We need a small six-axis robot arm that bolts to a bench and carries a three-finger air gripper. The buyers are training centres and small assembly shops. They run their own cells and repair the arms themselves, and chafed leads and slow repairs are what stop them now. So the wiring has to last through all-day cycling, and anything that wears should be changeable with hand tools, with the arm still on its bench.

It must carry 2 kg at the flange, gripper included, with the load's centre up to 80 mm out from the flange and 50 mm off its axis. Reach is 504 mm from the shoulder joint to the wrist centre. It should also pick from the bench top with the gripper pointing straight down, 440 mm out from the base axis, and come back to a spot within 0.05 mm. The base should turn 400° in all, at 200°/s or better, and the tool at 600°/s. Keep it under 22 kg with gripper and valves. If the power fails, nothing may sag. Learners will run it into its end limits, and that mustn't break it. It works indoors in the dry, IP30.

The bench has four M8 threads on a 135 mm square and two 6 mm pins, 104 mm apart, 70 mm to the left of the base axis. The flange is ISO 9409-1-31.5-4-M5. The gripper is a stock one, 70 mm across, on 6 bar air. Our existing controller cabinet has six 200 V servo outputs, three for 100 W motors and three for 30 W. We'll build 1,000 a year. We're a machine builder with a foundry and a machining hall. The toolroom can make only two or three small steel tools for this, and a small crew assembles by hand.

**Design reasoning**

## What the load asks of each joint

The load's centre can lie √(150² + 50²) = 158 mm from the wrist centre, as the flange is 70 mm out. At full stretch it is 504 + 158 = 662 mm from the shoulder: 2 × 9.81 × 0.662 = 13 N m. The links add about 24 N m by estimated masses (upper arm 5.5 kg at 0.12 m, elbow 1.9 at 0.24, forearm 2.2 at 0.41, wrist 0.9 at 0.53).

Link lengths are 230 mm, then 270 mm with a 50 mm offset: 230 + √(270² + 50²) = 504 mm. The shoulder axis is 295 mm up. With the gripper down, its fingertips are 189 mm below the wrist centre, so the wrist works 106 mm below the shoulder when picking from the bench. That leaves √(504² − 106²) = 493 mm of horizontal reach.

## Choices that shape the arm

| Choice | Taken | Rejected, and why |
|---|---|---|
| Upper arm | Two cheeks, with a 50 × 65 × 7 bearing opposite each reducer | One cheek puts J1's 74 N m peak on the J2 reducer's own bearing. Over 54 mm it becomes a 1.4 kN couple, against a 6.1 kN bearing |
| Motors | Beside the reducers, on toothed belts | In line, J2's motor would end 166 mm from the centre plane; the cheek ends at 75 |
| Reducers | Strain wave | 0.05 mm at 662 mm is 0.26 arcmin; a planetary set with 3 arcmin of play gives 0.58 mm |
| Wiring | Through the joints | Wrapped round the 182 mm collar, 480° needs 760 mm of loose lead |
| J6 motor | In the forearm, through a belt and mitre gears | A 60 mm motor on the J6 reducer would stand 31 mm above the J5 axis, outside the wrist's 26 mm round top, and its wires would cross J5 |
| Links | Sand castings | Die casting needs nine dies; we have two or three tools |

The mitre gears' play is divided by 50 in the J6 reducer. J5's motion also turns J6's input, which the controller must correct.

## Torque and speed, axis by axis

Motors give 0.32 N m (100 W) and 0.095 N m (30 W). About a third is allowed for losses.

| Axis | Belt × reducer | Before losses, N m | Rated, N m | Steady need, N m | Speed, °/s (motor rpm) |
|---|---|---|---|---|---|
| J1 | 1.5 × 80 | 38 | 25 | none, upright | 225 (4,500) |
| J2 | 2 × 120 | 77 | 48 | 37 | 150 (6,000) |
| J3 | 1.2 × 100 | 38 | 24 | 15 | 275 (5,500) |
| J4 | 1.73 × 50 | 8.2 | 5.4 | 3.3 | 412 (5,900) |
| J5 | 1 × 80 | 7.6 | 5.3 | 3.3 | 450 (6,000) |
| J6 | 1 × 50 | 4.8 | 3.2 | 1.0 | 720 (6,000) |

J2 is the tight one. Its reducer is a high-torque unit rated 52 N m. Lifting at full stretch and full speed takes 37 × 2.62 = 97 W at the joint and about 155 W at the motor, so that is for bursts only. At J3 to J5, too, full load at full speed takes more than the motor's rated power.

J2, J3 and J5 have brakes. J5's gives 0.1 × 80 = 8 N m at the joint.

## Stops that learners will hit

J2 has two steel blocks on the shoulder, met by a dog under the motor box. At 87 N m and 57 mm radius the push is 1.5 kN, before the arm's own momentum. Each block backs onto a milled heel, so its single screw doesn't take the blow. J3 has one steel block, held by a screw and two dowels, which works both ways.

J5 stops on the forearm itself. The fork's throat slopes so that the wrist's nose lands flat on it, 2.5° past each end of the travel; were it 4° steeper, only the bearing ring's edge would strike. At 16 N m and 55 mm the push is 290 N, before the hand's own momentum.

## One harness through four joints

The harness climbs the J1 axis, leaves along J2 into the right cheek, enters the elbow along J3 and runs forward through J4. J2's and J3's reducers and belts keep to the left cheek. At J1 and J4 it passes through hollow reducers, inside aluminium tubes of 23 and 16 mm bore, which turn with the outputs and keep it off the spinning input shafts.

Wires lie loose between clips, so that each twists by itself. J1 has 468 mm free: 240° / 0.468 = 513° a metre. J2 has 200 mm: 120° / 0.2 = 600° a metre. J4 has 355 mm: 563° a metre. The thickest cables should bear about 670, still to be tested. If only the straight stretches twist, J1, J2 and J4 go over that, so the harness counts as a wear part.

Motor power and signals have separate sockets. Four lithium cells back up the encoders. Air comes through the same route in 3 mm hoses to four ports on the forearm.

## Materials and how each family is made

| Pieces | Material | Process and what it asks |
|---|---|---|
| Base, top ring, waist disc, shoulder, upper arm, right cheek, elbow, forearm, wrist | Aluminium A356 | Sand cast, then milled; draft of mostly 1°, 2 mm round moving bosses |
| Nose, reducer pulleys, cable tubes, trunnion, input cap, adapter | Aluminium 6061-T6 | Turned from bar, holes on the mill |
| Fingers, air block | Aluminium 6061-T6 | Milled from sawn blocks |
| Stop blocks | Steel C45 | Milled, nickel plated |
| J5 disc, bearing ring, tool flange, shafts, clamp washer | Steel C45 | Turned, then plated or blackened |
| Motor, socket and battery plates, connector panel, harness anchors, valve bracket, steel covers | Steel DC01 | Laser cut, some bent |
| Cheek cover; its liner | Aluminium 5052-H32; PET | Laser cut |
| Forearm covers, elbow cover | ABS | Moulded; one forearm cover fits both sides, so two tools do |
| Bell mouth | Acetal | Turned |
| Encoder board | FR4 | Circuit board |

Motors, reducers, bearings, belts, motor pulleys, mitre gears, J5's brake, gripper, valves, sockets and fittings are bought.

## Building it, and getting back in

1. Build the J1 drive on the top ring and lower it into the base; bolt on the shoulder.
2. Slide in the upper arm with its drives, then join the elbow.
3. Lead the harness up, thread it through the loose right cheek, and close the cheek.
4. Screw on the forearm, push the harness through J4, and clip it.
5. Fit the wrist, then the forearm's motors, belts and air block.
6. Fit electrics, covers and gripper.

The right cheek is located by its two bearings. Its dowels only guide it on, so they can't fight the bearings. Motor plates have slots to tension the belts, and J1's are reached through a side hatch of 70 × 46 mm.

J2, J3 and J5 are braked through their belts, so the arm is made safe before a belt is slackened. With the gripper empty, the upper arm is driven upright, the forearm folded down to its limit and the hand set in line with it. A 5 mm steel pin, pushed from the left through the upper arm's eye into the shoulder, holds J2: about 6 N m at 63 mm, or 95 N. J3 can only sink by less than 3° onto its stop block. A 3 mm pin under the left forearm cover holds J5, and J4 and J6 have hardly any load to turn them. Neither pin is in the parts list yet; both must come with the arm. If a belt has snapped, two people lift the arm into this position and pin it.

## Check against the brief

| Target | Verdict |
|---|---|
| 2 kg with the stated offsets | Met for steady torque on every axis (J2: 37 of 48 N m, masses estimated); motor heating to be tested |
| 504 mm reach | Met |
| Bench pick at 440 mm | Met, 493 mm |
| Within 0.05 mm | To be tested |
| Base 400° at 200°/s; tool 600°/s | Met if the motors reach 6,000 rpm: 480° at 225°/s; 720°/s |
| Under 22 kg | To be weighed: 19.9 kg by estimate, and 20.1 with two more brakes of 0.1 kg each; the missing end stops, spare belts and hose bracket come on top |
| No sag without power | J5's brake holds 8 N m against 3.3. J2's and J3's brakes, and how far all three joints drop before the brakes bite, are to be tested. Missed at J4 and J6, which have no brake and may roll under an off-centre load. Each needs a brake like J5's: 0.1 × 1.73 × 50 = 8.6 N m against 3.3, and 0.1 × 50 = 5 against 1.0; room for them, their wires through the harness and outputs for them in the cabinet are to be worked out, and their drop tested too |
| Survives its end limits | J2, J3 and J5 to be tested. Missed elsewhere: J1, J4 and J6 rely on the controller's limits. They turn more than once round and need trailing stops, J6 two in a row for its 720°. The strength of these stops, and room for them, are to be worked out |
| Wiring life | To be tested; J1, J2 and J4 are the places to inspect, and need longer straight stretches if only those twist |
| Wear parts changed on the bench | Met for the belts of J2, J3, J5, J6 and the brake, with the arm folded and pinned. Missed for J1 and J4, whose belts encircle the harness, which must come out first. A spare belt for each must be laid round every new harness, tied clear of moving parts, to replace a worn one that is cut away; its place, and slipping it on, are to be tried. Changing the harness itself is to be tested: the right cheek has to come off, and the J1 motor's plugs face the base's floor. Missed for the pressed bearings, which hand tools can't change: spares must come ready pressed in or on their pieces. Changing the reducers on the bench is still to be tried |
| IP30 | To be tested |
| Bench, flange, gripper, controller | Met: 9 mm holes on 135 mm, 6 mm pin holes, the standard flange, an adapter, and three motors of each size |
| 1,000 a year, two or three tools | Tools: met, with two moulds. 1,000 a year isn't shown: the hours for casting, machining and assembly must be worked out |

Two more weak spots remain. The right cheek's four M5 screws have only 6 mm of thread in cast aluminium, so they are tightened to 5 N m and no more; how often the threads bear reopening for a new harness is to be tested. The two gripper hoses arch outside the forearm, where they can still snag: a bracket on the wrist's pad must guide them.

Open points, not yet in the model that follows, which hold up its release: the two brakes, the end stops of J1, J4 and J6, the spare belts, the two pins and the hose bracket.

design.py (build123d, millimetres) builds the pieces and their assembly, and ends with product, the parts list, where each made piece names the folder of its shop programs. Its other words: bodies: what moves as one, the first standing still; joins: how the copies of a body hold; joints: a tree, each at 0 in the pose drawn; loops: pins that close a linkage; couples: gears, screws, belts and cables; order: each copy with the way it comes from, and how far; show: about six seconds of the product at work; stands: false if it is held, hung or bolted down; mounted: what a wall, door or bench holds; along: threaded on before the wire is fixed; part_of: the larger machine; yearly: how many are made in a year; spec: the ratings, loads, sizes and flows of such a product; drives: what moves each axis; tools: tool points with their payload; harnesses: wires and cables with their ends, holds and runs, cut to length; tolerances: datums, sizes and fits that matter, by piece. Part 1 of 5:

FILE: design.py
"""Six-axis bench robot, 2 kg payload and 504 mm reach, with a three-jaw air gripper.

The arm faces -y; its left side is +x. Each link is drawn about its own joint:
shoulder and upper arm about J2, elbow about J3, forearm and wrist about the wrist centre.
"""
import math
from collections import defaultdict, namedtuple
from functools import cache

from build123d import *


# ---- Axes
SHOULDER_HEIGHT, UPPER_ARM, ELBOW_OFFSET, FOREARM, WRIST = 295, 230, 50, 270, 70
POSE = {"J1": 0, "J2": -27, "J3": 109, "J4": 0, "J5": 98, "J6": 18}
TRAVEL = {"J1": (-240, 240), "J2": (-120, 120), "J3": (0, 160), "J4": (-200, 200), "J5": (-120, 120), "J6": (-360, 360)}
RATIO = {"J1": 80, "J2": 120, "J3": 100, "J4": 50, "J5": 80, "J6": 50}  # of the reducers
SPEED = {"J1": 225, "J2": 150, "J3": 275, "J4": 412, "J5": 450, "J6": 720}
TORQUE = {"J1": (25, 74), "J2": (48, 87), "J3": (24, 54), "J4": (5.4, 17), "J5": (5.3, 16), "J6": (3.2, 8.3)}  # rated and peak, N m

# ---- Shop sizes
DRAFT, WALL, LEAD_IN, SHEET = 1, 4, 0.5, 1.2
CAST_GAP, CORED_GAP = 2, 2.5  # room between a machined face and one that stays as moulded in sand, or as cored
PITCH = {2: 0.4, 2.5: 0.45, 3: 0.5, 4: 0.7, 5: 0.8, 8: 1.25}
CLEAR = {2: 2.4, 2.5: 2.9, 3: 3.4, 4: 4.5, 5: 5.5, 8: 9}
COUNTERBORE = {2: 4.3, 3: 6.5, 4: 8, 5: 9.5}
CAP_HEAD = {2: (3.8, 1.5), 2.5: (4.5, 2), 3: (5.5, 2.5), 4: (7, 3), 5: (8.5, 4), 8: (13, 6)}  # ISO 4762: head, key
BUTTON_HEAD = (7.6, 2.2, 0.3, 3.1, 4.4, 2.5)  # ISO 7380, M4: head, height, rim, crown, dome's radius, key
SET_SCREW_L = {2.5: 3, 3: 4, 4: 6}
DOWEL_D, SMALL_DOWEL_D, DOWEL_L, OUTPUT_DOWEL_DEPTH = 4, 3, 10, 5
DOWEL_SLOT = 1  # a dowel's slot is so much longer than wide
WASHER_T, EARTH_SPOT, EARTH_BOSS_D = 0.8, (12, 1.5), 10  # the bright spot under an earth screw: its diameter, and how far it is sunk or raised
Washer = namedtuple("Washer", "bore outside t")
EARTH_WASHER, COVER_WASHER = Washer(4.3, 8, 0.5), Washer(3.2, 6, 0.4)  # DIN 6797 A, toothed
FOOT_LOCK, FINGER_LOCK, PULLEY_WASHER = Washer(8.1, 14.8, 2), Washer(5.1, 9.2, 1), Washer(2.7, 8, 0.8)  # DIN 127, DIN 128, DIN 9021
MARK_D, MARK_DEPTH = 3, 0.3

# ---- Drive units, which their makers build to this robot's sizes
Reducer = namedtuple("Reducer", "flange flange_t pcd screws m body depth out_z out_d out_pcd out_screws out_m bore shaft in_z in_d in_pcd flats", defaults=[0])
SIZE_25 = Reducer(110, 9, 102, 12, 4, 90, 27.5, 21, 76, 57, 12, 4, 29, 35, 33.5, 42, 35.5)  # J1 and J4 are sized by the bore that the harness needs
SIZE_20 = Reducer(90, 8, 84, 12, 3, 74, 25.5, 19, 62, 46, 8, 4, 21, 26, 31.5, 34, 27.5)
SIZE_17 = Reducer(80, 7, 74, 12, 3, 64, 28.5, 20, 54, 40, 12, 3, 19, 24, 35.5, 32, 25.5)
SHORT_17 = Reducer(80, 7, 74, (45, 75, 105, 135, 225, 255, 285, 315), 3, 64, 21.5, 20, 45, 34, 8, 3, 19, 24, 28, 32, 25.5, flats=70)
PILOT = 1.5  # depth of the recesses that centre on a reducer's output and input
FLAT_UNIT_D, FLAT_UNIT_L, FLAT_UNIT_PCD, FLAT_OUT_D, FLAT_OUT_PCD = 70, 17.5, 64, 36, 27  # flat size 14 unit at J5
CUP_D, CUP_W, CUP_PCD, CUP_TEETH_D, CUP_DEPTH, CUP_HUB, CUP_BORE, CUP_BOSS, CUP_OUT_PCD = 40, 5, 35, 28, 15.9, 3.6, 7, 2.4, 13  # size 11 cup set at J6
CUP_DOWEL_D, CUP_DOWELS, CUP_DOWEL_POSITION = 2, (60, 240), 0.01
Motor = namedtuple("Motor", "square pilot pcd m shaft shaft_l plate_t plate_w slots stator_l brake_l encoder_l")
BIG_MOTOR = Motor(40, 30, 46, 4, 8, 25, 3, 41, 28, 54, 28, 22)
SMALL_MOTOR = Motor(28, 20, 30, 2.5, 5, 20, 2.5, 29, 34, 42, 24, 18)
POWER_PLUG, BRAKE_PLUG, ENCODER_PLUG = "Micro-Fit 2x2", "JST PA 2", "JST PA 6"  # all three latch; the motor's is rated 600 V
PLUGS = {POWER_PLUG: (6.9, 6.9, 6), BRAKE_PLUG: (6, 5.3, 4.5), ENCODER_PLUG: (14, 5.3, 4.5), "DF11 2x15": (32, 5, 4.5),
         "Mini-Fit 2x4": (18, 9.6, 9), "Mini-Fit 2x8": (34.8, 9.6, 9), "Micro-Fit 2x3": (9.9, 6.9, 6)}  # width, thickness, and how far each goes into its socket
BACK_SOCKETS = {False: [(-11, -9), (-11, 6)], True: [(8, 7), (-7, 0), (8, -8)]}  # of a big motor without and with a brake: power, encoder, brake
SHAFT_FLAT, PLATE_TRAVEL = 0.5, 3
BELT_PITCH, BELT_BACK, BELT_LAND, GROOVE_W, GROOVE_DEPTH, TOOTH_TIP_R = 3, 0.8, 0.38, 2, 1.28, 0.3  # HTD 3M
Belt = namedtuple("Belt", "teeth width driven driver")
BELTS = {"J1": Belt(79, 9, 54, 36), "J2": Belt(97, 9, 48, 24), "J3": Belt(109, 9, 48, 40), "J4": Belt(52, 4, 38, 22),
         "J5": Belt(92, 4, 20, 20), "J6": Belt(70, 4, 20, 20), "Brake": Belt(42, 4, 20, 20)}
Pulley = namedtuple("Pulley", "bore hub hub_l flange_t face set_m")
BIG_PULLEY, SMALL_PULLEY = Pulley(8, 20, 7.5, 1.2, 10.3, 4), Pulley(5, 13, 5, 0.6, 4.8, 3)
PULLEY_RIM = 0.5  # a reducer pulley's flange stands this far over the input's end
SUPPORT_BORE, SUPPORT_D, SUPPORT_W, SUPPORT_LIP, SUPPORT_SHOULDER = 50, 65, 7, 61, 54  # ball bearing 6810
MINI_BORE, MINI_D, MINI_W, MINI_LIP, MINI_SHOULDER = 5, 11, 5, 9, 6.5  # ball bearing 685
MINI_FLANGE_D, MINI_FLANGE_T = 12.5, 1  # flanged ball bearing F685
ROLLER_BORE, ROLLER_D, ROLLER_W = 25, 41, 8  # crossed roller bearing at the flange
MITRE_MODULE, MITRE_TEETH, MITRE_FACE, MITRE_BACK, MITRE_SET = 0.8, 20, 3.5, 13.5, 11.2

# ---- Base
FOOT, FOOT_H, FOOT_BOLTS, FOOT_CORNER, FOOT_WASHER_T = 160, 14, 135, 6, 1.6
FOOT_RELIEF_Y, FOOT_RELIEF_H, DATUM, DATUM_W = 47.5, 3.5, 82, 40  # two milled pads locate the foot
FOOT_PIN_D, FOOT_PIN_AT = 6, (70, 52)  # reamed for the bench's dowels
FOOT_BOLT_L = FOOT_H + FOOT_WASHER_T + FOOT_LOCK.t  # the shanks go on into the bench, and are drawn down to its face only
DRUM_R, COLLAR_R, COLLAR_Z, BASE_TOP, BASE_BORE = 79, 91, 113, 140, 150
BULGE_X, BULGE_Y, BULGE_WALL = -79.5, 51, 5  # the J1 motor's room on the right side
MOTOR_HATCH, MOTOR_HATCH_Z, MOTOR_COVER, MOTOR_COVER_SCREWS = (70, 46), 79, (89, 56), (81, 40)  # the J1 belt is tensioned through it
BOX_X, BOX_END, BOX_H, NECK_END, NECK_H, BOX_WALL = 58.5, 150, 65, 112, 130, 6.5
BOX_RIM_Y, BOX_RIM, BOX_BLEND = 95, 3.5, 15  # in front of its rim the box is narrower, and blends into the drum
FLOOR, HATCH_D, HATCH_RECESS, HATCH_DEPTH, HATCH_PCD = 10, 102, 126, 4.5, 113
LID_FRONT, LID_TOP, LID_SLOPE, LID_SCREW_Y, LID_SCREW_Z = 101, 131.5, (122, 114), 107, (74, 114)
PANEL_T, PANEL_SCREW_Z = 3, (12, 57)
SOCKET_AT, SOCKET_CUT, SOCKET_SCREWS = {"power": (-36, 36), "signal": (-1, 36)}, (26, 42), 50  # for hoods 30 wide
INLETS, VALVE_SOCKET = [(43, 39), (43, 21), (26, 39), (26, 21)], (34.5, 55)
BATTERY_PLATE_T, BATTERY_PLATE_Z, BATTERY_SCREW_Z, HOLDER_Z, HOLDER = 3, (72, 126), (84, 118), 93, (64, 58, 15)
CELL_PITCH, CELL_D, CELL_L, HOLDER_SCREWS = 15.2, 14.3, 50.3, 72
BOARD, BOARD_HOLES, BOARD_Z, BOARD_SPACER = (100, 44, 1.6), (87, 35), 99, 6
CLIPS, CLIP_T, CLIP_REACH = {"Cable clip": 11, "Large cable clip": 13}, 1.2, 14
ANCHOR_T, ANCHOR_L, ANCHOR_SCREWS = 3, 34, 18  # a plate that carries a clip where no driver reaches
ANCHOR_BOSS_D, ANCHOR_BOSS_H, SETTING_HOLE = 30, 5, 6  # on the webs at J2 and J3; bearing seat and pilot are both bored true to the hole
ANCHOR_EARTH = -10  # the shoulder has its earth screw on this boss, so far behind the anchor
BASE_ANCHOR_AT, EARTH_AT, EARTH_TERMINAL_AT = (24, 118), [(-22, 122), (-42, 122)], (131, 28)
BRACKET_T, BRACKET_Y, BRACKET_X, BRACKET_Z, BRACKET_SCREWS = 3, (116, 151), 90, (27, 57), ((131, 48), (131, 35))
BRACKET_SPARE = (121, 35)
VALVE_X, VALVE_Z, VALVE, VALVE_COIL, VALVE_PORTS, VALVE_SCREWS = 81, 43, (17, 20, 42), 20, 10, 19
VALVE_BODY_H, VALVE_SEAM, COIL_PLUG = 19, 0.4, (5, 7, 13)  # the body lies between two pilot caps; each coil's leads leave a plug on its side

# ---- Top ring and waist disc
RING_FLANGE, RING_R, RING_STEP, RING_TOP, RING_UNDER, RING_WELL = 148, 70, 166, 176, 143.5, 57
RING_SPIGOT = BASE_BORE - 0.12
RING_PCD, RING_SCREWS, RING_SINK = 162, (-90, -45, 0, 36, 90, 144, 180, 225), 4.5
RING_HOLES = ((77, -19), (77, -9), (79, 46), (81, 54), (84, -124))  # for optional range stops
RING_DOWELS, RING_DOWEL_DEPTH = (112.5, -67.5), DOWEL_L / 2 + 0.5  # they tie the ring, and so the origin of J1, to the foot's datums
RIDGE_R, RIDGE_Z, RIDGE_ANGLES, RIDGE_BLEND = 93, 156, (152, 218), 4
RIDGE_SEAM_X, RIDGE_SEAM = -64, 0.5  # outside its seam the ridge stands proud
DISC_R, DISC_UNDER, DISC_TOP, DISC_SPIGOT, DISC_SPIGOT_H = 61, 177, 187, 68, 2.5
LUG_R, LUG_ANGLES, LUG_HOLES = 66.5, (213, 247), (215, 226)
ORIGIN_PIN_D, ORIGIN_PIN_DEPTH, J1_PIN_R, J1_PIN_Z = 5, 8, 65.5, 168  # a pin through the lug into the ring sets J1's origin
J1_TUBE_SEAT, J1_TUBE_D, J1_TUBE_BORE, J1_TUBE_L = 28, 27, 23, 82
J1_SPACER = 40

# ---- Shoulder; outlines are rounds (y, z, radius) joined by tangents, a negative radius is hollow
HEAD_R, HEAD_X, NECK_X, NECK_Y, SKIRT_R, SKIRT_BLEND = 56.5, (-46, 21), 40, (-41.5, 45.8), 51.5, 2
SHOULDER_OUTLINE = [(-36.5, -120, 6), (44.5, -120, 6), (51, -62, -20), (0, 0, HEAD_R), (-81, -72, -40)]
LEDGE = [(-75, -130, 6), (75, -130, 6), (75, -100, 6), (0, -38, 6), (-75, -100, 6)]
TAB_R, TAB_H, TAB_W, TAB_SWELL_R, TAB_SWELL_Y = 58.5, 9, 54, 38, (-18, 20)
TAB_SCREWS = [(49.5, -19.5), (49.5, 19.5), (-49.5, -19.5), (-49.5, 19.5), (0, -50), (0, 51)]
WAIST_DOWEL = (49.5, 0)
WEB = 6
STOP, STOP_NOSE, STOP_HEEL_R, J2_STOP_ANGLE = (20, 16, 8), 14.5, 3, 50  # its face lies STOP_NOSE from its screw
STOP_GRIP = 6.5  # its tail, under the screw
STOP_SCREWS = ("Cap screw M4x12", "Button screw M4x12")  # front and rear; the motor box passes close over the rear one
GREASE_PORT = (9, 48)  # x, and angle forward of upright; a nipple takes the plug's place at service
GREASE_WAY_R, GREASE_WAY_D = 28, 2.9  # from the port through the J2 reducer's output

# ---- Upper arm
ARM_OUTLINE = [(0, 0, 54.5), (45, 165, 36), (0, UPPER_ARM, 43), (-48, 157, -30)]
CHEEK_OUTLINE = [ARM_OUTLINE[0], (67, 165, 12), (34, 181, -12), (0, UPPER_ARM, 38.5), (-42, 184, -20), (-82, 150, -60)]
LEFT_CHEEK, RIGHT_CHEEK, JOINT_X, EDGE_R = (42, 75), (-81, -47.5), -47, 2.5
BRIDGE_OUTLINE = [(-29.5, 76.5, 5), (0, 67, 6), (32, 65, 5), (57, 151, 12), (38, 155.5, 12), (11, 140.5, 20)]  # the folded forearm rolls clear of its front
BRIDGE_WALL = 3.5
J2_DOG = [(-7.2, 55, 1), (7.2, 55, 1), (9, 67, 1), (-9, 67, 1)]  # under the motor box; meets a stop block 1.5 degrees past each end of the travel
FLANGE_OUTLINE, FLANGE_T = [(-31, 60, 6), (0, 0, -58), (50, 62, 7), (67, 165, 7), (10, 171, -7), (-6, 161, 6.5)], 6
FLANGE_DOWELS, GUIDE_HOLE = [(-21, 59), (55.5, 88)], 4.2  # they only guide the right cheek on; its two bearings locate it
COVER_SCREWS = [(0, -48), (65, 104), (0, 266.5), (-20.5, 119)]
CHEEK_SCREWS = [(0, -48), (70, 142), (0, 262), (-28, 92)]
EYE_Z, EYE_R, EYE_T, J2_PIN_BOSS = -63, 7, 9, 12  # with the arm upright, a pin through the eye into the shoulder's neck sets J2's origin
PAD_HOLES, PAD_ANGLE = (51.5, 8), 10  # x and spacing of the two holes for a cable bracket
MOTOR_X, J2_MOTOR_ANGLE, J3_MOTOR_ANGLE = 49, 83.5, -74
J2_BOSS_D, J3_BOSS_D = SIZE_20.flange + 2, SIZE_17.flange + 1  # they carry the reducers, and turn in milled bores of shoulder and elbow
J2_SEAT_X, J3_SEAT_X, CABLE_BORE = 31, 27, 42
CHEEK_CLIP, CHEEK_CLIP_ANGLE, JOINT_GRIP = (-16, 122), 15, 6
CHEEK_COVER_T, LINER_T = 2, 0.5  # the harness loops of J2 and J3 slide on this cover's liner
CHEEK_EARTH_AT, CHEEK_EARTH_H = (59, 110), 8
J3_STOP, J3_STOP_NOSE, J3_STOP_AT, J3_STOP_ANGLE = (20, 16, 10), 13, (-14.3, 171.4), 70
J3_STOP_DOWELS = [(9, 4), (9, -4)]
J2_MARK, J3_MARKS, J5_MARKS = (36.5, 15), ((45, 13), (36, 13)), ((34.5, 2), (25, 19))  # x, and angle below forward

# ---- Elbow
ELBOW_X, ELBOW_FRONT, ELBOW_BACK, ELBOW_END, ELBOW_TOP, ELBOW_R = 40, -82, 15, 58, 94.5, 46
ELBOW_OUTLINE = [(-95, 10, 6), (-48.5, 2, -2), (0, 0, ELBOW_R), (40, ELBOW_TOP - 6, 6), (-95, ELBOW_TOP - 6, 6)]
ELBOW_SLOPE, ELBOW_CHIN, COVER_WALL = (47, 73), (50, 8), 2
J3_DOG_ROOT = [(42, -13, 1.5), (48.3, -3.7, -2)]  # blends the dog's loaded face into the drum's thin rim
J3_DOG = [*J3_DOG_ROOT, (53, -1.5, 1.5), (53, 5, 1.5), (40, 5, 1.5)]  # ledge under the cover; meets the stop block 1.5 degrees past the travel
ELBOW_LUG_X, ELBOW_LUG_R, ELBOW_LUG_L = 49, 8, 13
J4_MOTOR_ANGLE, J4_MOTOR_Y, J4_PLATE_SCREWS = 50, -16.5, [(-3, 83), (-24, 83)]
J4_MOTOR_GAP, J4_ROOM_R = 1.8, 4  # the elbow's corner is milled out round the motor
ELBOW_POSTS, ELBOW_SPACER, ELBOW_EARTH_AT = [(-31, 51), (31, 51)], 35, (-28, 67)
ELBOW_ANCHOR_ANGLE, ELBOW_CLIP_ANGLE = 55, 100  # the plate and the harness point so far above the rear
J4_TUBE_SEAT, J4_TUBE_D, J4_TUBE_BORE, J4_TUBE_L, J4_TUBE_FLANGE, J4_TUBE_FLANGE_T = 26, 17.8, 16, 69, 41, 3
MOUTH_D, MOUTH_GRIP, MOUTH_R = 23.4, 5, 2.8
J4_PIN_AT = (-36, 27)  # with the right cover off, a pin through the forearm into the elbow sets J4's origin

# ---- Forearm
FORK_R, FOREARM_H, FOREARM_END, FOREARM_X, FORK_X, FOREARM_WALL = 42, 45.3, 187, 44, 31, 6
THROAT = [(77.4, -60), (50, -17), (50, 17), (77.4, 60)]  # J5's stops: the nose lands flat on the slopes 2.5 degrees past each end of the travel
DISC_X, DISC_PCD, DISC_GRIP = (-44, -38), 77, (2.8, 1.8)
COVER_X, COVER_INSET, SIDE_SCREWS = 53, 4.5, [(31, 34), (31, -34), (176, 35.5), (176, -35.5)]
COVER_RAMP, COVER_RISE = (127, 139), 1.5  # the field round the ports stands proud
COVER_EDGE_R = 1.5
COVER_INNER_R, COVER_ROOT_R = COVER_WALL / 2, COVER_WALL / 4  # between its walls, and at the roots of its wells
PORT_Y, PORT_Z, PORT_WINDOW = 165, (18, 6, -6, -18), (50, 12)
GATE_POST_Y, GATE_POST_D = 176, 2  # the cover is gated on its tip, which stands free between port well and rear wall
CORNER_BOSS_R, CORNER_BOSS_L = 4, 10.5  # for the covers' rear screws; between them the corners are cored out
LUG_X, WRIST_BELT_X = 30, 47
AIR_BLOCK_Y, AIR_BLOCK_H, AIR_BLOCK_GRIP, AIR_INLET_X = (155, 170), 78, 8, 34.5
HAND_SOCKETS, SOCKET_SPACER, SOCKET_PLATE_T = (0, -17), 10, 4
FOREARM_CLIP, FOREARM_CLIP_LUG, FOREARM_EARTH_Y, J4_BOSS_H = (2, 110, 36), 10, 138, 1
J5_PIN_R = 37.5  # with the left cover off, a pin through the prong into the wrist sets J5's origin
WINDOW_D, WINDOW_SEAT, WINDOW_Y = 38, 44, (54.5, 58)  # in the throat, for the driver that tightens the J4 screws

# ---- Wrist
WRIST_X, WRIST_DISC_R, WRIST_WAIST_X, WRIST_R, WRIST_ROOM = 29.5, 39, 19, 26, 21.5
NOSE_R, NOSE_Z, NOSE_RING_Z, NOSE_PCD, NOSE_SCREWS = 33, (-55, -43), -62, 59, (48, 76, 104, 132, 228, 256, 284, 312)
NOSE_SPIGOT, NOSE_SINK = 46, 4
WRIST_PAD, WRIST_PAD_Y, WRIST_PAD_Z, WRIST_PAD_HOLES = (35, 15), -31, -25, (24, 8.5)
WRIST_LUG_Z = (-36, -15)  # squares off the right disc
CAP_T, CAP_W, CAP_END, CAP_SCREWS = 0.8, 33, -10.5, (12.5, -5.5)
TRUNNION_PILOT, TRUNNION_PCD, TRUNNION_X, TRUNNION_FLOOR, TRUNNION_GRIP = 34, 41.5, (33, 42), 38.5, 8
J5_GRIP, J5_SINK, DISC_LIP = 6, 1.5, 1
J5_PILOT, DISC_PILOT = 2.5, 1.2  # depth of the recesses that centre the wrist on the reducer's output, and the disc on its housing
CARTRIDGE_D, CUP_REGISTER = 42, 2  # nose and input cap each reach so far over the circular spline
INPUT_CAP_T, CLAMP_T, CLAMP_SPIGOT, CLAMP_GAP = 3, 2.5, 2.5, 0.2

# ---- Tool flange: ISO 9409-1-31.5-4-M5. A gauge from its pin hole to the nose's flats sets J6's origin
FLANGE_D, FLANGE_H, FLANGE_PCD, FLANGE_RECESS, FLANGE_PIN = 40, 7.5, 31.5, 20, 5

# ---- Gripper, below the flange's face
ADAPTER_D, ADAPTER_NECK, ADAPTER_H = 42, 9, 16
GRIPPER_D, GRIPPER_H, GRIPPER_PILOT, GRIPPER_PCD, GRIPPER_GROOVES = 70, 52, 52, 60, 39
JAW_R, JAW_WIDE, JAW_NARROW, JAW_Z, JAW_STROKE = (13, 41), 18, 12, (-36, -45.5, -55.5), 6
PISTON_D, PISTON_STROKE, WEDGE_PIN = 50, 8, (16, -40)
GRIPPER_PORT_ANGLE, GRIPPER_PORT_Z = 192, (-8, -24)
FINGER_T, FINGER_BEVEL, FINGER = 10, 2.5, [(17, 0), (17, -8), (43, -8), (43, -28.5), (35, -28.5), (35, -47.5), (40, -47.5), (52, -24.5), (52, 0)]
FINGER_SCREWS = (22, 36)  # the jaws of an MHS3-50D have two M5, 14 apart; the outer screw takes a ball-ended key
FITTING_D, FITTING_H, HOSE = 8, 11, 4
INNER_HOSE = 3  # inside the arm, where the joints twist it

# ---- Sizes that follow
J1_SEAT_Z = DISC_UNDER + PILOT - SIZE_25.out_z
SHOULDER_FOOT = DISC_TOP - SHOULDER_HEIGHT
J2_OUT_X, J3_OUT_X = J2_SEAT_X - SIZE_20.out_z, J3_SEAT_X - SIZE_17.out_z
J4_SEAT_Y = FOREARM_END - FOREARM - PILOT + SHORT_17.out_z
J4_BOSS_Y = FOREARM_END - FOREARM_WALL - J4_BOSS_H
J5_SEAT_X = DISC_X[1] - DISC_PILOT
J5_OUT_X = J5_SEAT_X + FLAT_UNIT_L
J5_WEB_X = J5_OUT_X + J5_GRIP + J5_SINK
ROLLER_Z = NOSE_RING_Z + 2
CUP_Z = ROLLER_Z + ROLLER_W + CLAMP_T + CUP_DEPTH
JOURNAL_END = WRIST + ROLLER_Z + ROLLER_W - CLAMP_SPIGOT - CLAMP_GAP
CHEEK_FLOOR, CHEEK_BOSS_X = JOINT_X - 5, -ELBOW_X - 1
SKIRT_BORE, RIM_BORE, J3_BODY_BORE = [d + 2 * CAST_GAP for d in (J2_BOSS_D, J3_BOSS_D, SIZE_17.body)]
RIM_FLOOR = J3_SEAT_X - SIZE_17.flange_t - 4
SUPPORT_SEAT, SUPPORT_SPIGOT, SUPPORT_FLOAT = SUPPORT_D + 0.02, SUPPORT_BORE + 0.01, 0.5  # the inner ring is pressed on, the outer one floats in H7
CHEEK_SPIGOT_BAND = [-0.008, 0.02]  # about k7: the smallest spigot still grips the largest bore
MINI_SEAT, MINI_JOURNAL = MINI_D - 0.01, MINI_BORE - 0.01  # the outer ring is pressed in, the shaft slides through

UP, DOWN = (Align.CENTER, Align.CENTER, Align.MIN), (Align.CENTER, Align.CENTER, Align.MAX)
CUT, KEEP = Mode.SUBTRACT, Mode.INTERSECT


# ---- Seats: a place on a face, with z pointing out of the metal
def on_x(x, y=0, z=0, way=1):
    return Plane((x, y, z), x_dir=(0, 1, 0), z_dir=(way, 0, 0)).location


def on_y(y, x=0, z=0, way=1):
    return Plane((x, y, z), x_dir=(1, 0, 0), z_dir=(0, way, 0)).location


def on_z(z, x=0, y=0, way=1):
    return Plane((x, y, z), x_dir=(1, 0, 0), z_dir=(0, 0, way)).location


def polar(radius, angle):
    return radius * math.cos(math.radians(angle)), radius * math.sin(math.radians(angle))


def bolt_circle(seat, pcd, screws):
    """Seats on a circle: so many at even steps, half a step off the x axis, or at the angles listed."""
    angles = [(k + 0.5) * 360 / screws for k in range(screws)] if isinstance(screws, int) else screws
    return [seat * Rot(0, 0, a) * Pos(pcd / 2, 0, 0) for a in angles]


def raised(seats, height):
    return [seat * Pos(0, 0, height) for seat in seats]


def facing(seats):
    """The same places, seen from the piece that lies on them."""
    return [seat * Rot(180, 0, 0) for seat in seats]


def on_drum(radius, x, angle):
    """A seat on a drum about x, so many degrees below forward."""
    return Rot(90 + angle, 0, 0) * Pos(x, 0, radius)


def on_cone(low, high):
    """A seat at the front of a cone about z, half way between two of its rounds (radius, height)."""
    (r0, z0), (r1, z1) = low, high
    return Plane((0, -(r0 + r1) / 2, (z0 + z1) / 2), x_dir=(1, 0, 0), z_dir=(0, z0 - z1, r0 - r1)).location


def less_draft(radius, run):
    return radius - run * math.tan(math.radians(DRAFT))


def anchor_screws(seat):
    return [seat * Pos(0, side * ANCHOR_SCREWS / 2, 0) for side in (1, -1)]


def pitch_radius(teeth):
    return teeth * BELT_PITCH / (2 * math.pi)


def groove_centre(teeth):
    """How far the middle of a groove's round lies from the pulley's axis."""
    return pitch_radius(teeth) - BELT_LAND - GROOVE_DEPTH + GROOVE_W / 2


def centres(belt):
    """Distance between the pulleys at which the belt is taut."""
    free = (belt.teeth - (belt.driven + belt.driver) / 2) * BELT_PITCH
    return (free + math.sqrt(free ** 2 - 8 * (pitch_radius(belt.driven) - pitch_radius(belt.driver)) ** 2)) / 4


def slot_seats(mount, motor):
    return [mount * Pos(0, side * motor.slots, 0) for side in (1, -1)]


def motor_screws(mount, motor):
    return bolt_circle(mount, motor.pcd, (45, 225))


# Reducer seats look toward the output; motor mounts look along the shaft, all but J4's with x along the belt
J1_SEAT, J2_SEAT, J3_SEAT = on_z(J1_SEAT_Z), on_x(J2_SEAT_X, way=-1), on_x(J3_SEAT_X, 0, UPPER_ARM, -1)
J4_SEAT, J5_SEAT = on_y(J4_SEAT_Y, 0, ELBOW_OFFSET, -1), on_x(J5_SEAT_X)
J1_MOUNT = on_z(RING_UNDER - J1_SPACER - BIG_MOTOR.plate_t) * Rot(0, 0, 180) * Pos(centres(BELTS["J1"]), 0, 0)
J2_MOUNT = on_x(MOTOR_X) * Rot(0, 0, J2_MOTOR_ANGLE) * Pos(centres(BELTS["J2"]), 0, 0)
J3_MOUNT = on_x(MOTOR_X, 0, UPPER_ARM) * Rot(0, 0, J3_MOTOR_ANGLE) * Pos(centres(BELTS["J3"]), 0, 0)
J4_MOUNT = on_y(J4_MOTOR_Y, 0, ELBOW_OFFSET, -1) * Pos(*polar(centres(BELTS["J4"]), J4_MOTOR_ANGLE))
J5_MOUNT, J6_MOUNT = on_x(-LUG_X, centres(BELTS["J5"]), way=-1), on_x(LUG_X, centres(BELTS["J6"]))
BRAKE_MOUNT = J5_MOUNT * Pos(centres(BELTS["Brake"]), 0, 0)
AIR_MOUNT, HAND_MOUNT = on_x(LUG_X, PORT_Y), on_x(-LUG_X, PORT_Y, way=-1)

# Tapped holes and dowel holes that two pieces share
FOOT_SEATS = [on_z(FOOT_H, i * FOOT_BOLTS / 2, k * FOOT_BOLTS / 2) for i in (1, -1) for k in (1, -1)]
FOOT_PIN_SEATS = [on_z(0, FOOT_PIN_AT[0], k * FOOT_PIN_AT[1], -1) for k in (1, -1)]
MOTOR_COVER_SEAT = on_x(BULGE_X, 0, MOTOR_HATCH_Z, -1)
MOTOR_COVER_SEATS = [MOTOR_COVER_SEAT * Pos(i * MOTOR_COVER_SCREWS[0] / 2, k * MOTOR_COVER_SCREWS[1] / 2) for i in (1, -1) for k in (1, -1)]
HATCH_SEATS = bolt_circle(on_z(HATCH_DEPTH, way=-1), HATCH_PCD, 4)
RING_SEATS = bolt_circle(on_z(BASE_TOP), RING_PCD, RING_SCREWS)
RING_DOWEL_SEATS = bolt_circle(on_z(BASE_TOP), RING_PCD, RING_DOWELS)
RING_HOLE_SEAT, RING_SLOT_SEAT = facing(RING_DOWEL_SEATS)
BOX_SCREW_X = BOX_X - BOX_WALL / 2
PANEL_SEATS = [on_y(BOX_END, side * BOX_SCREW_X, z) for side in (1, -1) for z in PANEL_SCREW_Z]
BATTERY_SEATS = [on_y(NECK_END, side * BOX_SCREW_X, z) for side in (1, -1) for z in BATTERY_SCREW_Z]
LID_SEATS = [on_x(side * BOX_X, LID_SCREW_Y, z, side) for side in (1, -1) for z in LID_SCREW_Z]
BRACKET_SEATS = [on_x(BOX_X, y, z) for y, z in BRACKET_SCREWS]
VALVE_INLET = on_y(BRACKET_Y[1] - BRACKET_T, VALVE_X, VALVE_Z)
VALVE_SEATS = [on_y(BRACKET_Y[1] - BRACKET_T, VALVE_X, VALVE_Z + side * VALVE_SCREWS / 2) for side in (1, -1)]
J2_WEB, J3_WEB = on_x(J2_OUT_X - WEB, way=-1), on_x(J3_OUT_X - WEB, way=-1)
J2_BOSS, J3_BOSS = raised([J2_WEB, J3_WEB], ANCHOR_BOSS_H)
NECK_ANCHOR_ANGLE = math.degrees(math.acos(CLIP_REACH / ANCHOR_L))  # brings the clip's eye over the J1 axis
BASE_ANCHOR, NECK_ANCHOR, ELBOW_ANCHOR = on_z(FLOOR, *BASE_ANCHOR_AT) * Rot(0, 0, -90), J2_BOSS * Rot(0, 0, NECK_ANCHOR_ANGLE), J3_BOSS * Rot(0, 0, -ELBOW_ANCHOR_ANGLE)
ANCHOR_CLIP_SEAT = on_z(ANCHOR_T, ANCHOR_L)
EARTH_SEATS = [on_z(FLOOR + EARTH_SPOT[1], *at) for at in EARTH_AT]
EARTH_TERMINAL_SEAT = on_x(EARTH_SPOT[1] - BOX_X, *EARTH_TERMINAL_AT, -1)
SHOULDER_EARTH_SEAT, ELBOW_EARTH_SEAT = NECK_ANCHOR * Pos(ANCHOR_EARTH, 0, 0), on_y(J4_MOTOR_Y - SMALL_MOTOR.plate_t, *ELBOW_EARTH_AT)
CHEEK_EARTH_SEAT, FOREARM_EARTH_SEAT = on_x(CHEEK_FLOOR - CHEEK_EARTH_H, *CHEEK_EARTH_AT, -1), on_x(LUG_X, FOREARM_EARTH_Y, SMALL_MOTOR.slots)
SOCKET_SEATS = [on_y(BOX_END + PANEL_T, x, z + side * SOCKET_SCREWS / 2) for x, z in SOCKET_AT.values() for side in (1, -1)]
HOLDER_SEATS = [on_y(NECK_END + BATTERY_PLATE_T, side * HOLDER_SCREWS / 2, HOLDER_Z) for side in (1, -1)]
BOARD_SEATS = [on_y(NECK_END, i * BOARD_HOLES[0] / 2, BOARD_Z + k * BOARD_HOLES[1] / 2, -1) for i in (1, -1) for k in (1, -1)]
J1_SPACER_SEATS = facing(raised(slot_seats(J1_MOUNT, BIG_MOTOR), J1_SPACER + BIG_MOTOR.plate_t))
TAB_SEATS = [on_z(DISC_TOP, x, y) for x, y in TAB_SCREWS]
J1_PIN_AT = polar(J1_PIN_R, LUG_ANGLES[1])
J2_PIN_SEATS = {"Upper arm": on_x(LEFT_CHEEK[0], 0, EYE_Z, -1), "Shoulder": on_x(NECK_X, 0, EYE_Z)}
J2_STOP_SEATS = [Rot(180 - side * J2_STOP_ANGLE, 0, 0) * Pos((HEAD_X[1] + NECK_X) / 2 + 1, -side * STOP_NOSE, SKIRT_R) * Rot(0, 0, side * 90) for side in (1, -1)]
J3_STOP_SEAT = on_x(LEFT_CHEEK[0], *J3_STOP_AT, -1) * Rot(0, 0, -J3_STOP_ANGLE)
J3_DOWEL_SEATS = [J3_STOP_SEAT * Pos(*at) for at in J3_STOP_DOWELS]
J3_HOLE_SEAT, J3_SLOT_SEAT = [on_z(0, *at, -1) * Rot(0, 0, 90) for at in J3_STOP_DOWELS]  # in the block; the slot lies across the blow
GREASE_SEAT = Rot(GREASE_PORT[1], 0, 0) * Pos(GREASE_PORT[0], 0, HEAD_R)
GREASE_WAY = Rot(GREASE_PORT[1], 0, 0) * on_x(J2_OUT_X, 0, GREASE_WAY_R)
MARKS = {"Top ring": on_cone((RING_R, RING_STEP), (DISC_R, RING_TOP)), "Waist disc": on_cone((DISC_R - 0.2, DISC_UNDER + 3), (DISC_R - 4, DISC_TOP)),
         "Shoulder": on_drum(less_draft(SKIRT_R, J2_MARK[0]), *J2_MARK),
         "Upper arm": Pos(0, 0, UPPER_ARM) * on_drum(less_draft(ARM_OUTLINE[2][2], J3_MARKS[0][0] - LEFT_CHEEK[0]), *J3_MARKS[0]),
         "Elbow": on_drum(less_draft(ELBOW_R, J3_MARKS[1][0]), *J3_MARKS[1]),
         "Forearm": on_drum(less_draft(FORK_R, J5_MARKS[0][0] - FOREARM_X), *J5_MARKS[0]), "Wrist": on_drum(WRIST_DISC_R, *J5_MARKS[1])}
PAD_SEATS = [Rot(90 + PAD_ANGLE, 0, 0) * Pos(PAD_HOLES[0], side * PAD_HOLES[1] / 2, ARM_OUTLINE[0][2] + 0.5) for side in (1, -1)]
JOINT_SEATS = [on_x(JOINT_X, y, z, -1) for y, z, r in FLANGE_OUTLINE if r > 0]
JOINT_DOWELS = [on_x(JOINT_X, y, z, -1) for y, z in FLANGE_DOWELS]
LEFT_COVER_SEATS = [on_x(LEFT_CHEEK[1], y, z) for y, z in COVER_SCREWS]
RIGHT_COVER_SEATS = [on_x(RIGHT_CHEEK[0], y, z, -1) for y, z in CHEEK_SCREWS]
CHEEK_CLIP_SEAT = on_x(CHEEK_FLOOR - 5, *CHEEK_CLIP, -1) * Rot(0, 0, 180)
J4_PLATE_SEATS = [on_y(J4_MOTOR_Y - SMALL_MOTOR.plate_t, x, z) for x, z in J4_PLATE_SCREWS]
J4_ROOM, J4_ROOM_FLOOR = SMALL_MOTOR.square + 2 * J4_MOTOR_GAP, J4_MOUNT * Pos(0, 0, SMALL_MOTOR.plate_t + J4_MOTOR_GAP)
ELBOW_POST_SEATS = [on_y(ELBOW_BACK, x, z) for x, z in ELBOW_POSTS]
ELBOW_COVER_SEATS = raised(ELBOW_POST_SEATS, ELBOW_SPACER)
ELBOW_LUG_SEAT = on_y(ELBOW_FRONT + 4.5, ELBOW_LUG_X, ELBOW_OFFSET, -1)
J4_PIN_SEATS = {"Elbow": on_y(ELBOW_FRONT, J4_PIN_AT[0], ELBOW_OFFSET + J4_PIN_AT[1], -1), "Forearm": on_y(FOREARM_END, *J4_PIN_AT)}
J5_PIN_SEATS = {"Forearm": on_x(FOREARM_X, -J5_PIN_R), "Wrist": on_x(WRIST_X, 0, -J5_PIN_R)}
J4_DOWEL_SEAT, J5_DOWEL_SEAT = on_y(FOREARM_END - PILOT, SHORT_17.out_pcd / 2), on_x(J5_OUT_X, FLAT_OUT_PCD / 2, way=-1)
J4_BOSS, FOREARM_CLIP_SEAT = on_y(J4_BOSS_Y, way=-1), on_x(*FOREARM_CLIP) * Rot(0, 0, 90)
SIDE_SEATS = {side: [on_x(side * FOREARM_X, y, z, side) for y, z in SIDE_SCREWS] for side in (1, -1)}
LUG_SEATS = [seat for mount in (J5_MOUNT, J6_MOUNT, BRAKE_MOUNT, AIR_MOUNT, HAND_MOUNT) for seat in slot_seats(mount, SMALL_MOTOR)] + [FOREARM_EARTH_SEAT]
DISC_SEATS = bolt_circle(on_x(DISC_X[1], way=-1), DISC_PCD, range(0, 360, 60))
TRUNNION_SEATS = bolt_circle(on_x(WRIST_X), TRUNNION_PCD, 4)
NOSE_SEATS = bolt_circle(on_z(NOSE_Z[1], way=-1), NOSE_PCD, NOSE_SCREWS)
CUP_SEATS = bolt_circle(on_z(CUP_Z), CUP_PCD, 6)
CUP_OUT_SEATS, CUP_DOWEL_SEATS = [bolt_circle(on_z(JOURNAL_END), CUP_OUT_PCD, places) for places in (6, CUP_DOWELS)]
WASHER_DOWEL_SEATS = bolt_circle(on_z(CLAMP_T), CUP_OUT_PCD, CUP_DOWELS)
WRIST_PAD_SEATS = [on_y(WRIST_PAD_Y, i * WRIST_PAD_HOLES[0] / 2, WRIST_PAD_Z + k * WRIST_PAD_HOLES[1] / 2, -1) for i in (1, -1) for k in (1, -1)]
CAP_SEATS = [on_y(way * WRIST_R, side * CAP_SCREWS[0], CAP_SCREWS[1], way) for way in (-1, 1) for side in (1, -1)]
TOOL_SEATS, TOOL_PIN_SEAT = bolt_circle(on_z(0, way=-1), FLANGE_PCD, 4), on_z(0, FLANGE_PCD / 2, 0, -1)
GRIPPER_SEATS = bolt_circle(on_z(-ADAPTER_H, way=-1), GRIPPER_PCD, 3)


# ---- Features, cut from or added to the part that is being built
def holes(seats, d, depth):
    with Locations(*seats):
        Cylinder(d / 2, depth, align=DOWN, mode=CUT)


def tapped(seats, m, depth):
    """Blind threads; the drill goes three pitches further."""
    holes(seats, m, depth)
    holes(seats, m - PITCH[m], depth + 3 * PITCH[m])


def screw_holes(seats, m, grip, sink=0):
    """Clearance holes through a piece that lies on these tapped seats, counterbored above the grip."""
    holes(facing(seats), CLEAR[m], grip)
    if sink:
        holes(raised(seats, grip + sink), COUNTERBORE[m], sink)


def dowel_slot(seat, d, depth):
    """A slot of the dowel's width, along the seat's x axis: it clocks a piece that a spigot or another dowel locates."""
    with BuildSketch() as slot:
        SlotCenterToCenter(DOWEL_SLOT, d)
    extrude(seat * slot.sketch, -depth, mode=CUT)


def bore(seat, d, depth):
    """A fitting bore with its lead-in."""
    with Locations(seat):
        Cylinder(d / 2, depth, align=DOWN, mode=CUT)
        Cone(d / 2, d / 2 + LEAD_IN, LEAD_IN, align=DOWN, mode=CUT)


def mark(piece):
    add(turned([(0, -MARK_DEPTH - 0.3 * MARK_D), (MARK_D / 2, -MARK_DEPTH), (MARK_D / 2, 0.5), (0, 0.5)], MARKS[piece]), mode=CUT)


def notches(seats, depth):
    """Counterbores for M3 heads that lie open to the rim."""
    with Locations(*seats):
        Cylinder(COUNTERBORE[3] / 2, depth, align=UP, mode=CUT)
        Box(8, COUNTERBORE[3], depth, align=(Align.MIN, Align.CENTER, Align.MIN), mode=CUT)


def boss(seat, d, height, mode=Mode.ADD):
    """A cast boss, with draft."""
    with Locations(seat):
        Cone(d / 2, d / 2 - height * math.tan(math.radians(DRAFT)), height, align=UP, mode=mode)


def block(x=(-300, 300), y=(-300, 300), z=(-300, 300), mode=Mode.ADD):
    with Locations((sum(x) / 2, sum(y) / 2, sum(z) / 2)):
        Box(abs(x[1] - x[0]), abs(y[1] - y[0]), abs(z[1] - z[0]), mode=mode)


# ---- Sketches and bodies
def outline(rounds, inset=0):
    """Rounds (u, v, radius), counter-clockwise, joined by their tangents."""
    rounds = [(Vector(u, v), r - inset) for u, v, r in rounds]
    runs = []
    for (a, ra), (b, rb) in zip(rounds, rounds[1:] + rounds[:1]):
        way = (b - a).normalized().rotate(Axis.Z, math.degrees(math.asin((ra - rb) / (b - a).length)))
        out = way.rotate(Axis.Z, -90)
        runs.append((a + out * ra, b + out * rb, way))
    with BuildSketch() as sketch:
        with BuildLine():
            for (start, end, way), following in zip(runs, runs[1:] + runs[:1]):
                Line(start, end)
                TangentArc(end, following[0], tangent=way)
        make_face()
    return sketch.sketch


def oblong(u, v, r):
    return [(u[0] + r, v[0] + r, r), (u[1] - r, v[0] + r, r), (u[1] - r, v[1] - r, r), (u[0] + r, v[1] - r, r)]


def prism(rounds, x0, x1, inset=0):
    """A side outline, straight from x0 to x1."""
    with BuildPart() as body:
        extrude(on_x(x0) * outline(rounds, inset), x1 - x0, dir=(1, 0, 0))
    return body.part


def drafted(rounds, parting, *ends, edge=0, inset=0, draft=DRAFT):
    """A side outline, drawn with draft from the parting plane to each end along x; edge rounds the ends."""
    halves = []
    for end in ends:
        with BuildPart() as half:
            extrude(outline(rounds, inset), abs(end - parting), dir=(0, 0, 1), taper=draft)
            if edge:
                fillet(half.faces().sort_by(Axis.Z)[-1].edges(), edge)
        halves.append(on_x(parting) * (half.part if end > parting else half.part.mirror(Plane.XY)))
    with BuildPart() as body:
        add(halves)
    return body.part

def turned(profile, seat=Location(), lead_ins=(), rounds=()):
    """A profile (radius, height) revolved about the seat's axis, with lead-ins at the corners listed by number, and rounds (corner, radius)."""
    with BuildPart() as body:
        with BuildSketch(Plane.XZ) as section:
            Polygon(*profile, align=None)
            if lead_ins:
                chamfer([section.vertices().sort_by_distance(profile[k])[0] for k in lead_ins], 0.3)
            for k, radius in rounds:
                fillet(section.vertices().sort_by_distance(profile[k])[0], radius)
        revolve(axis=Axis.Z)
    return seat * body.part


def bent_strip(path, t, radius):
    """The section of a sheet whose middle follows the path, bent with this inner radius."""
    with BuildSketch() as section:
        with BuildLine():
            FilletPolyline(*path, radius=radius + t / 2)
        trace(line_width=t)
    return section.sketch


# ======== Base
@cache
def base_outside():
    rise = FOOT / 2 * math.tan(math.radians(DRAFT))
    with BuildPart() as ridge:  # the top ring's ridge goes on down the collar
        add(turned([(0, COLLAR_Z - 4), (DRUM_R, COLLAR_Z - 4), (RIDGE_R, COLLAR_Z), (RIDGE_R, 150), (0, 150)]))
        rear, front = [polar(RIDGE_R, angle)[1] for angle in RIDGE_ANGLES]
        add(drafted(oblong((front - rise, rear + rise), (90, 160), 4), 0, -100), mode=KEEP)
    with BuildPart() as base:
        add(drafted(oblong((-FOOT / 2 - rise, FOOT / 2 + rise), (-10, FOOT_H + rise + 0.3), 2), 0, -FOOT / 2, FOOT / 2))
        with PolarLocations(FOOT / math.sqrt(2), 4, start_angle=45):
            Box(FOOT_CORNER * math.sqrt(2), 40, 60, mode=CUT)
        add(turned([(0, -10), (DRUM_R, -10), (DRUM_R, COLLAR_Z - 4), (COLLAR_R, COLLAR_Z), (COLLAR_R, 150), (0, 150)]))
        add(drafted(oblong((-BULGE_Y, BULGE_Y), (-20, 160), 8), 0, BULGE_X, edge=4))
        add(ridge.part)
        add(drafted(oblong((0, BOX_END + 20), (-20, NECK_H), 4), 0, BOX_RIM - BOX_X, BOX_X - BOX_RIM))
        add(drafted(oblong((BOX_RIM_Y, BOX_END + 20), (-20, NECK_H), 4), 0, -BOX_X, BOX_X))
        with BuildSketch() as plan:
            Circle(DRUM_R)
            Rectangle(2 * (BOX_X - BOX_RIM), BOX_RIM_Y, align=(Align.CENTER, Align.MIN))
            fillet([corner for corner in plan.vertices() if 1 < corner.Y < DRUM_R], BOX_BLEND)
        extrude(amount=COLLAR_Z)
        block(y=(-100, BOX_END), z=(0, BASE_TOP), mode=KEEP)
        block(y=(NECK_END, 200), z=(BOX_H, 200), mode=CUT)
    return base.part


@cache
def base_room():
    inner, collar = DRUM_R - 5.5, COLLAR_R - 6
    with BuildPart() as room:
        add(turned([(0, -5), (HATCH_D / 2, -5), (HATCH_D / 2, FLOOR), (inner, FLOOR), (inner, COLLAR_Z), (collar, COLLAR_Z + 5),
                    (collar, BASE_TOP - 11), (inner, BASE_TOP - 11), (inner, BASE_TOP + 5), (0, BASE_TOP + 5)]))
        add(prism(oblong((6 - BULGE_Y, BULGE_Y - 6), (FLOOR, BASE_TOP - 11), 4), BULGE_X + BULGE_WALL, 0))
        with BuildSketch(MOTOR_COVER_SEAT):
            RectangleRounded(*MOTOR_HATCH, 5)
        extrude(amount=BULGE_WALL + 1, both=True)
        for front, half in ((0, BOX_X - BOX_RIM - BULGE_WALL), (BOX_RIM_Y + WALL, BOX_X - BOX_WALL)):
            add(prism(oblong((front, BOX_END + 10), (FLOOR, NECK_H - 5.5), 4), -half, half))
        holes(EARTH_SEATS, EARTH_BOSS_D, EARTH_SPOT[1])
    return room.part


FOOT_FLAT = (59, 59, 12)  # where the milled washer seats begin in x and y, and the cutter's diameter
FOOT_NOTCH = (-68, -52.5, 40)  # the wrench relief in the bulge: floor in x, and centre


def make_base():
    with BuildPart() as base:
        add(base_outside())
        block((FOOT / 2 - 2, DATUM), (-DATUM_W / 2, DATUM_W / 2), (0, FOOT_H - 1))
        block((-DATUM_W / 2, DATUM_W / 2), (-DATUM, 2 - FOOT / 2), (0, FOOT_H - 1))
        block(y=(-FOOT_RELIEF_Y, FOOT_RELIEF_Y), z=(0, FOOT_RELIEF_H), mode=CUT)
        add(base_room(), mode=CUT)
        x, y, d = FOOT_FLAT
        for i in (1, -1):
            with BuildSketch(Plane.YZ.offset(i * x)):
                with Locations(*[(k * (y + 20), FOOT_H + d / 2) for k in (1, -1)]):
                    SlotCenterToCenter(40, d)
            extrude(amount=i * 30, mode=CUT)
        holes([on_x(*FOOT_NOTCH)], d, 20)
        holes(FOOT_SEATS, CLEAR[8], FOOT_H)
        bore(on_z(BASE_TOP), BASE_BORE, 4)
        holes(RING_SEATS, 5, 11)
        holes(RING_DOWEL_SEATS, DOWEL_D, DOWEL_L / 2)
        holes([on_z(0, way=-1)], HATCH_RECESS, HATCH_DEPTH)
        holes(HATCH_SEATS, 3, FLOOR - HATCH_DEPTH)
        holes(FOOT_PIN_SEATS, FOOT_PIN_D, FOOT_H + 2)
        holes(MOTOR_COVER_SEATS, 3, BULGE_WALL)
        holes(facing(EARTH_SEATS + [EARTH_TERMINAL_SEAT]), *EARTH_SPOT)
        holes(anchor_screws(BASE_ANCHOR) + EARTH_SEATS + [EARTH_TERMINAL_SEAT], 4, FLOOR + EARTH_SPOT[1])
        tapped(PANEL_SEATS + BATTERY_SEATS, 3, 7)
        holes(LID_SEATS, 3, BOX_WALL)
        holes(BRACKET_SEATS, 4, BOX_WALL)
    return base.part


def make_bottom_cover():
    with BuildPart() as cover:
        Cylinder(HATCH_RECESS / 2 - 1, SHEET, align=UP)
        screw_holes(bolt_circle(on_z(0), HATCH_PCD, 4), 3, SHEET)
    return cover.part


def make_motor_cover():
    with BuildPart() as cover:
        with BuildSketch():
            RectangleRounded(*MOTOR_COVER, 4)
            with GridLocations(*MOTOR_COVER_SCREWS, 2, 2):
                Circle(CLEAR[3] / 2, mode=CUT)
        extrude(amount=SHEET)
    return cover.part


def make_harness_anchor():
    with BuildPart() as plate:
        with BuildSketch():
            add(outline([(0, -ANCHOR_SCREWS / 2, 5), (ANCHOR_L, 0, 5), (0, ANCHOR_SCREWS / 2, 5)]))
        extrude(amount=ANCHOR_T)
        screw_holes(anchor_screws(on_z(0)), 4, ANCHOR_T)
        holes([ANCHOR_CLIP_SEAT], 4, ANCHOR_T)
    return plate.part


def make_connector_panel():
    with BuildPart() as panel:
        block((-BOX_X - SHEET, BOX_X + SHEET), (BOX_END, BOX_END + PANEL_T), (2, BOX_H))
        fillet(panel.edges().filter_by(Axis.Y), 2)
        screw_holes(PANEL_SEATS, 3, PANEL_T)
        holes(SOCKET_SEATS, 3, PANEL_T)
        with BuildSketch(Plane.XZ.offset(-BOX_END)):
            with Locations(*SOCKET_AT.values()):
                RectangleRounded(*SOCKET_CUT, 1)
            with Locations(*INLETS, VALVE_SOCKET):
                Circle(4.1)
        extrude(amount=-PANEL_T, mode=CUT)
    return panel.part


def make_battery_plate():
    with BuildPart() as plate:
        block((0.2 - BOX_X, BOX_X - 0.2), (NECK_END, NECK_END + BATTERY_PLATE_T), BATTERY_PLATE_Z)
        fillet(plate.edges().filter_by(Axis.Y), 2)
        screw_holes(BATTERY_SEATS, 3, BATTERY_PLATE_T)
        holes(HOLDER_SEATS + BOARD_SEATS, 3, BATTERY_PLATE_T)
    return plate.part


LID_BACK, LID_BOTTOM, LID_BEND_TOP = BOX_END + PANEL_T, BOX_H + 0.5, LID_SLOPE[1] - 4
LID_ROOF = [(LID_BACK - SHEET / 2, LID_BOTTOM), (LID_BACK - SHEET / 2, LID_SLOPE[1]), (LID_SLOPE[0], LID_TOP - SHEET / 2), (LID_FRONT, LID_TOP - SHEET / 2)]
LID_SIDE = [(LID_BACK - 2 * SHEET, LID_BOTTOM), (LID_BACK - 2 * SHEET, LID_BEND_TOP), (LID_BACK - 3 * SHEET, LID_BEND_TOP),
            (LID_BACK - 3 * SHEET, LID_SLOPE[1] + 2.3), (LID_SLOPE[0], LID_TOP), (LID_FRONT, LID_TOP), (LID_FRONT, LID_BOTTOM)]


def make_battery_cover():
    mid, back = BOX_X + SHEET / 2, LID_BACK - SHEET / 2
    with BuildPart() as cover:
        extrude(Plane.YZ * bent_strip(LID_ROOF, SHEET, SHEET), BOX_X - SHEET, both=True)
        plan = bent_strip([(-mid, LID_FRONT), (-mid, back), (mid, back), (mid, LID_FRONT)], SHEET, SHEET)
        extrude(on_z(LID_BOTTOM) * plan, LID_BEND_TOP - LID_BOTTOM, dir=(0, 0, 1))
        with BuildSketch(Plane.YZ.offset(mid), Plane.YZ.offset(-mid)):
            Polygon(*LID_SIDE, align=None)
        extrude(amount=SHEET / 2, both=True)
        screw_holes(LID_SEATS, 3, SHEET)
    return cover.part


BRACKET_PATH = [(BOX_X + BRACKET_T / 2, BRACKET_Y[0]), (BOX_X + BRACKET_T / 2, BRACKET_Y[1] - BRACKET_T / 2), (BRACKET_X, BRACKET_Y[1] - BRACKET_T / 2)]


def make_valve_bracket():
    with BuildPart() as bracket:
        extrude(on_z(BRACKET_Z[0]) * bent_strip(BRACKET_PATH, BRACKET_T, BRACKET_T), BRACKET_Z[1] - BRACKET_Z[0], dir=(0, 0, 1))
        fillet(bracket.edges().filter_by(Axis.X).group_by(Axis.Y)[0], 2 * BRACKET_T)
        screw_holes(BRACKET_SEATS + [on_x(BOX_X, *BRACKET_SPARE)], 4, BRACKET_T)
        screw_holes(VALVE_SEATS, 3, BRACKET_T)
        holes(facing([VALVE_INLET]), FITTING_D + 1, BRACKET_T)
    return bracket.part


def make_encoder_board():
    with BuildPart() as board:
        with BuildSketch():
            Rectangle(*BOARD[:2])
            with GridLocations(*BOARD_HOLES, 2, 2):
                Circle(1.6, mode=CUT)
        extrude(amount=BOARD[2])
    return board.part


# ======== J1
def ridge(top, inner_x=0):
    """The ridge over the motor's bulge."""
    with BuildPart() as body:
        with BuildSketch(Plane.XZ.rotated((0, 0, RIDGE_ANGLES[0]))):
            Polygon((RING_R - 1, BASE_TOP), (RIDGE_R, BASE_TOP), (RIDGE_R - 0.4, RIDGE_Z - 1), (RIDGE_R - 1.4, top), (RING_R - 1, top), align=None)
        revolve(axis=Axis.Z, revolution_arc=RIDGE_ANGLES[1] - RIDGE_ANGLES[0])
        block(x=(inner_x, RIDGE_R), mode=CUT)
    return body.part


@cache
def top_ring_outside():
    with BuildPart() as ring:
        add(turned([(0, RING_UNDER), (66, RING_UNDER), (68, BASE_TOP), (COLLAR_R, BASE_TOP), (COLLAR_R - 0.2, RING_FLANGE - 0.8), (COLLAR_R - 1, RING_FLANGE),
                    (RING_R + 3, RING_FLANGE), (RING_R + 0.5, RING_FLANGE + 3), (RING_R, RING_STEP), (DISC_R, RING_TOP), (RING_WELL + 0.5, RING_TOP),
                    (RING_WELL, J1_SEAT_Z), (0, J1_SEAT_Z)]))
        add(ridge(RIDGE_Z - RIDGE_SEAM))
        add(ridge(RIDGE_Z, RIDGE_SEAM_X))
        for angle, side in zip(RIDGE_ANGLES, (-1, 1)):
            with BuildSketch(Rot(0, 0, angle) * on_x(RING_R - 1, 0, RING_FLANGE)):
                Rectangle(2 * RIDGE_BLEND, 2 * RIDGE_BLEND)
                with Locations((side * RIDGE_BLEND, RIDGE_BLEND)):
                    Circle(RIDGE_BLEND, mode=CUT)
            extrude(amount=COLLAR_R - RING_R - 0.5)
    return ring.part


def make_top_ring():
    spigot = RING_SPIGOT / 2
    with BuildPart() as ring:
        add(top_ring_outside())
        add(turned([(68, BASE_TOP), (68.8, BASE_TOP - 3), (spigot, BASE_TOP - 3), (spigot, BASE_TOP)], lead_ins=[2]))
        bore(J1_SEAT, SIZE_25.body, J1_SEAT_Z - RING_UNDER)
        tapped(bolt_circle(J1_SEAT, SIZE_25.pcd, SIZE_25.screws), SIZE_25.m, 8.5)
        holes([on_z(RING_TOP, *J1_PIN_AT)], COUNTERBORE[3], RING_TOP - J1_PIN_Z)
        holes([on_z(J1_PIN_Z, *J1_PIN_AT)], ORIGIN_PIN_D, ORIGIN_PIN_DEPTH)
        holes([RING_HOLE_SEAT], DOWEL_D, RING_DOWEL_DEPTH)
        dowel_slot(RING_SLOT_SEAT, DOWEL_D, RING_DOWEL_DEPTH)
        mark("Top ring")
        tapped(J1_SPACER_SEATS, 4, 9.5)
        screw_holes(RING_SEATS, 5, RING_FLANGE - BASE_TOP - RING_SINK, RIDGE_Z - BASE_TOP)
        holes([on_z(RING_FLANGE, *polar(*at)) for at in RING_HOLES], 3, RING_FLANGE - BASE_TOP)
    return ring.part
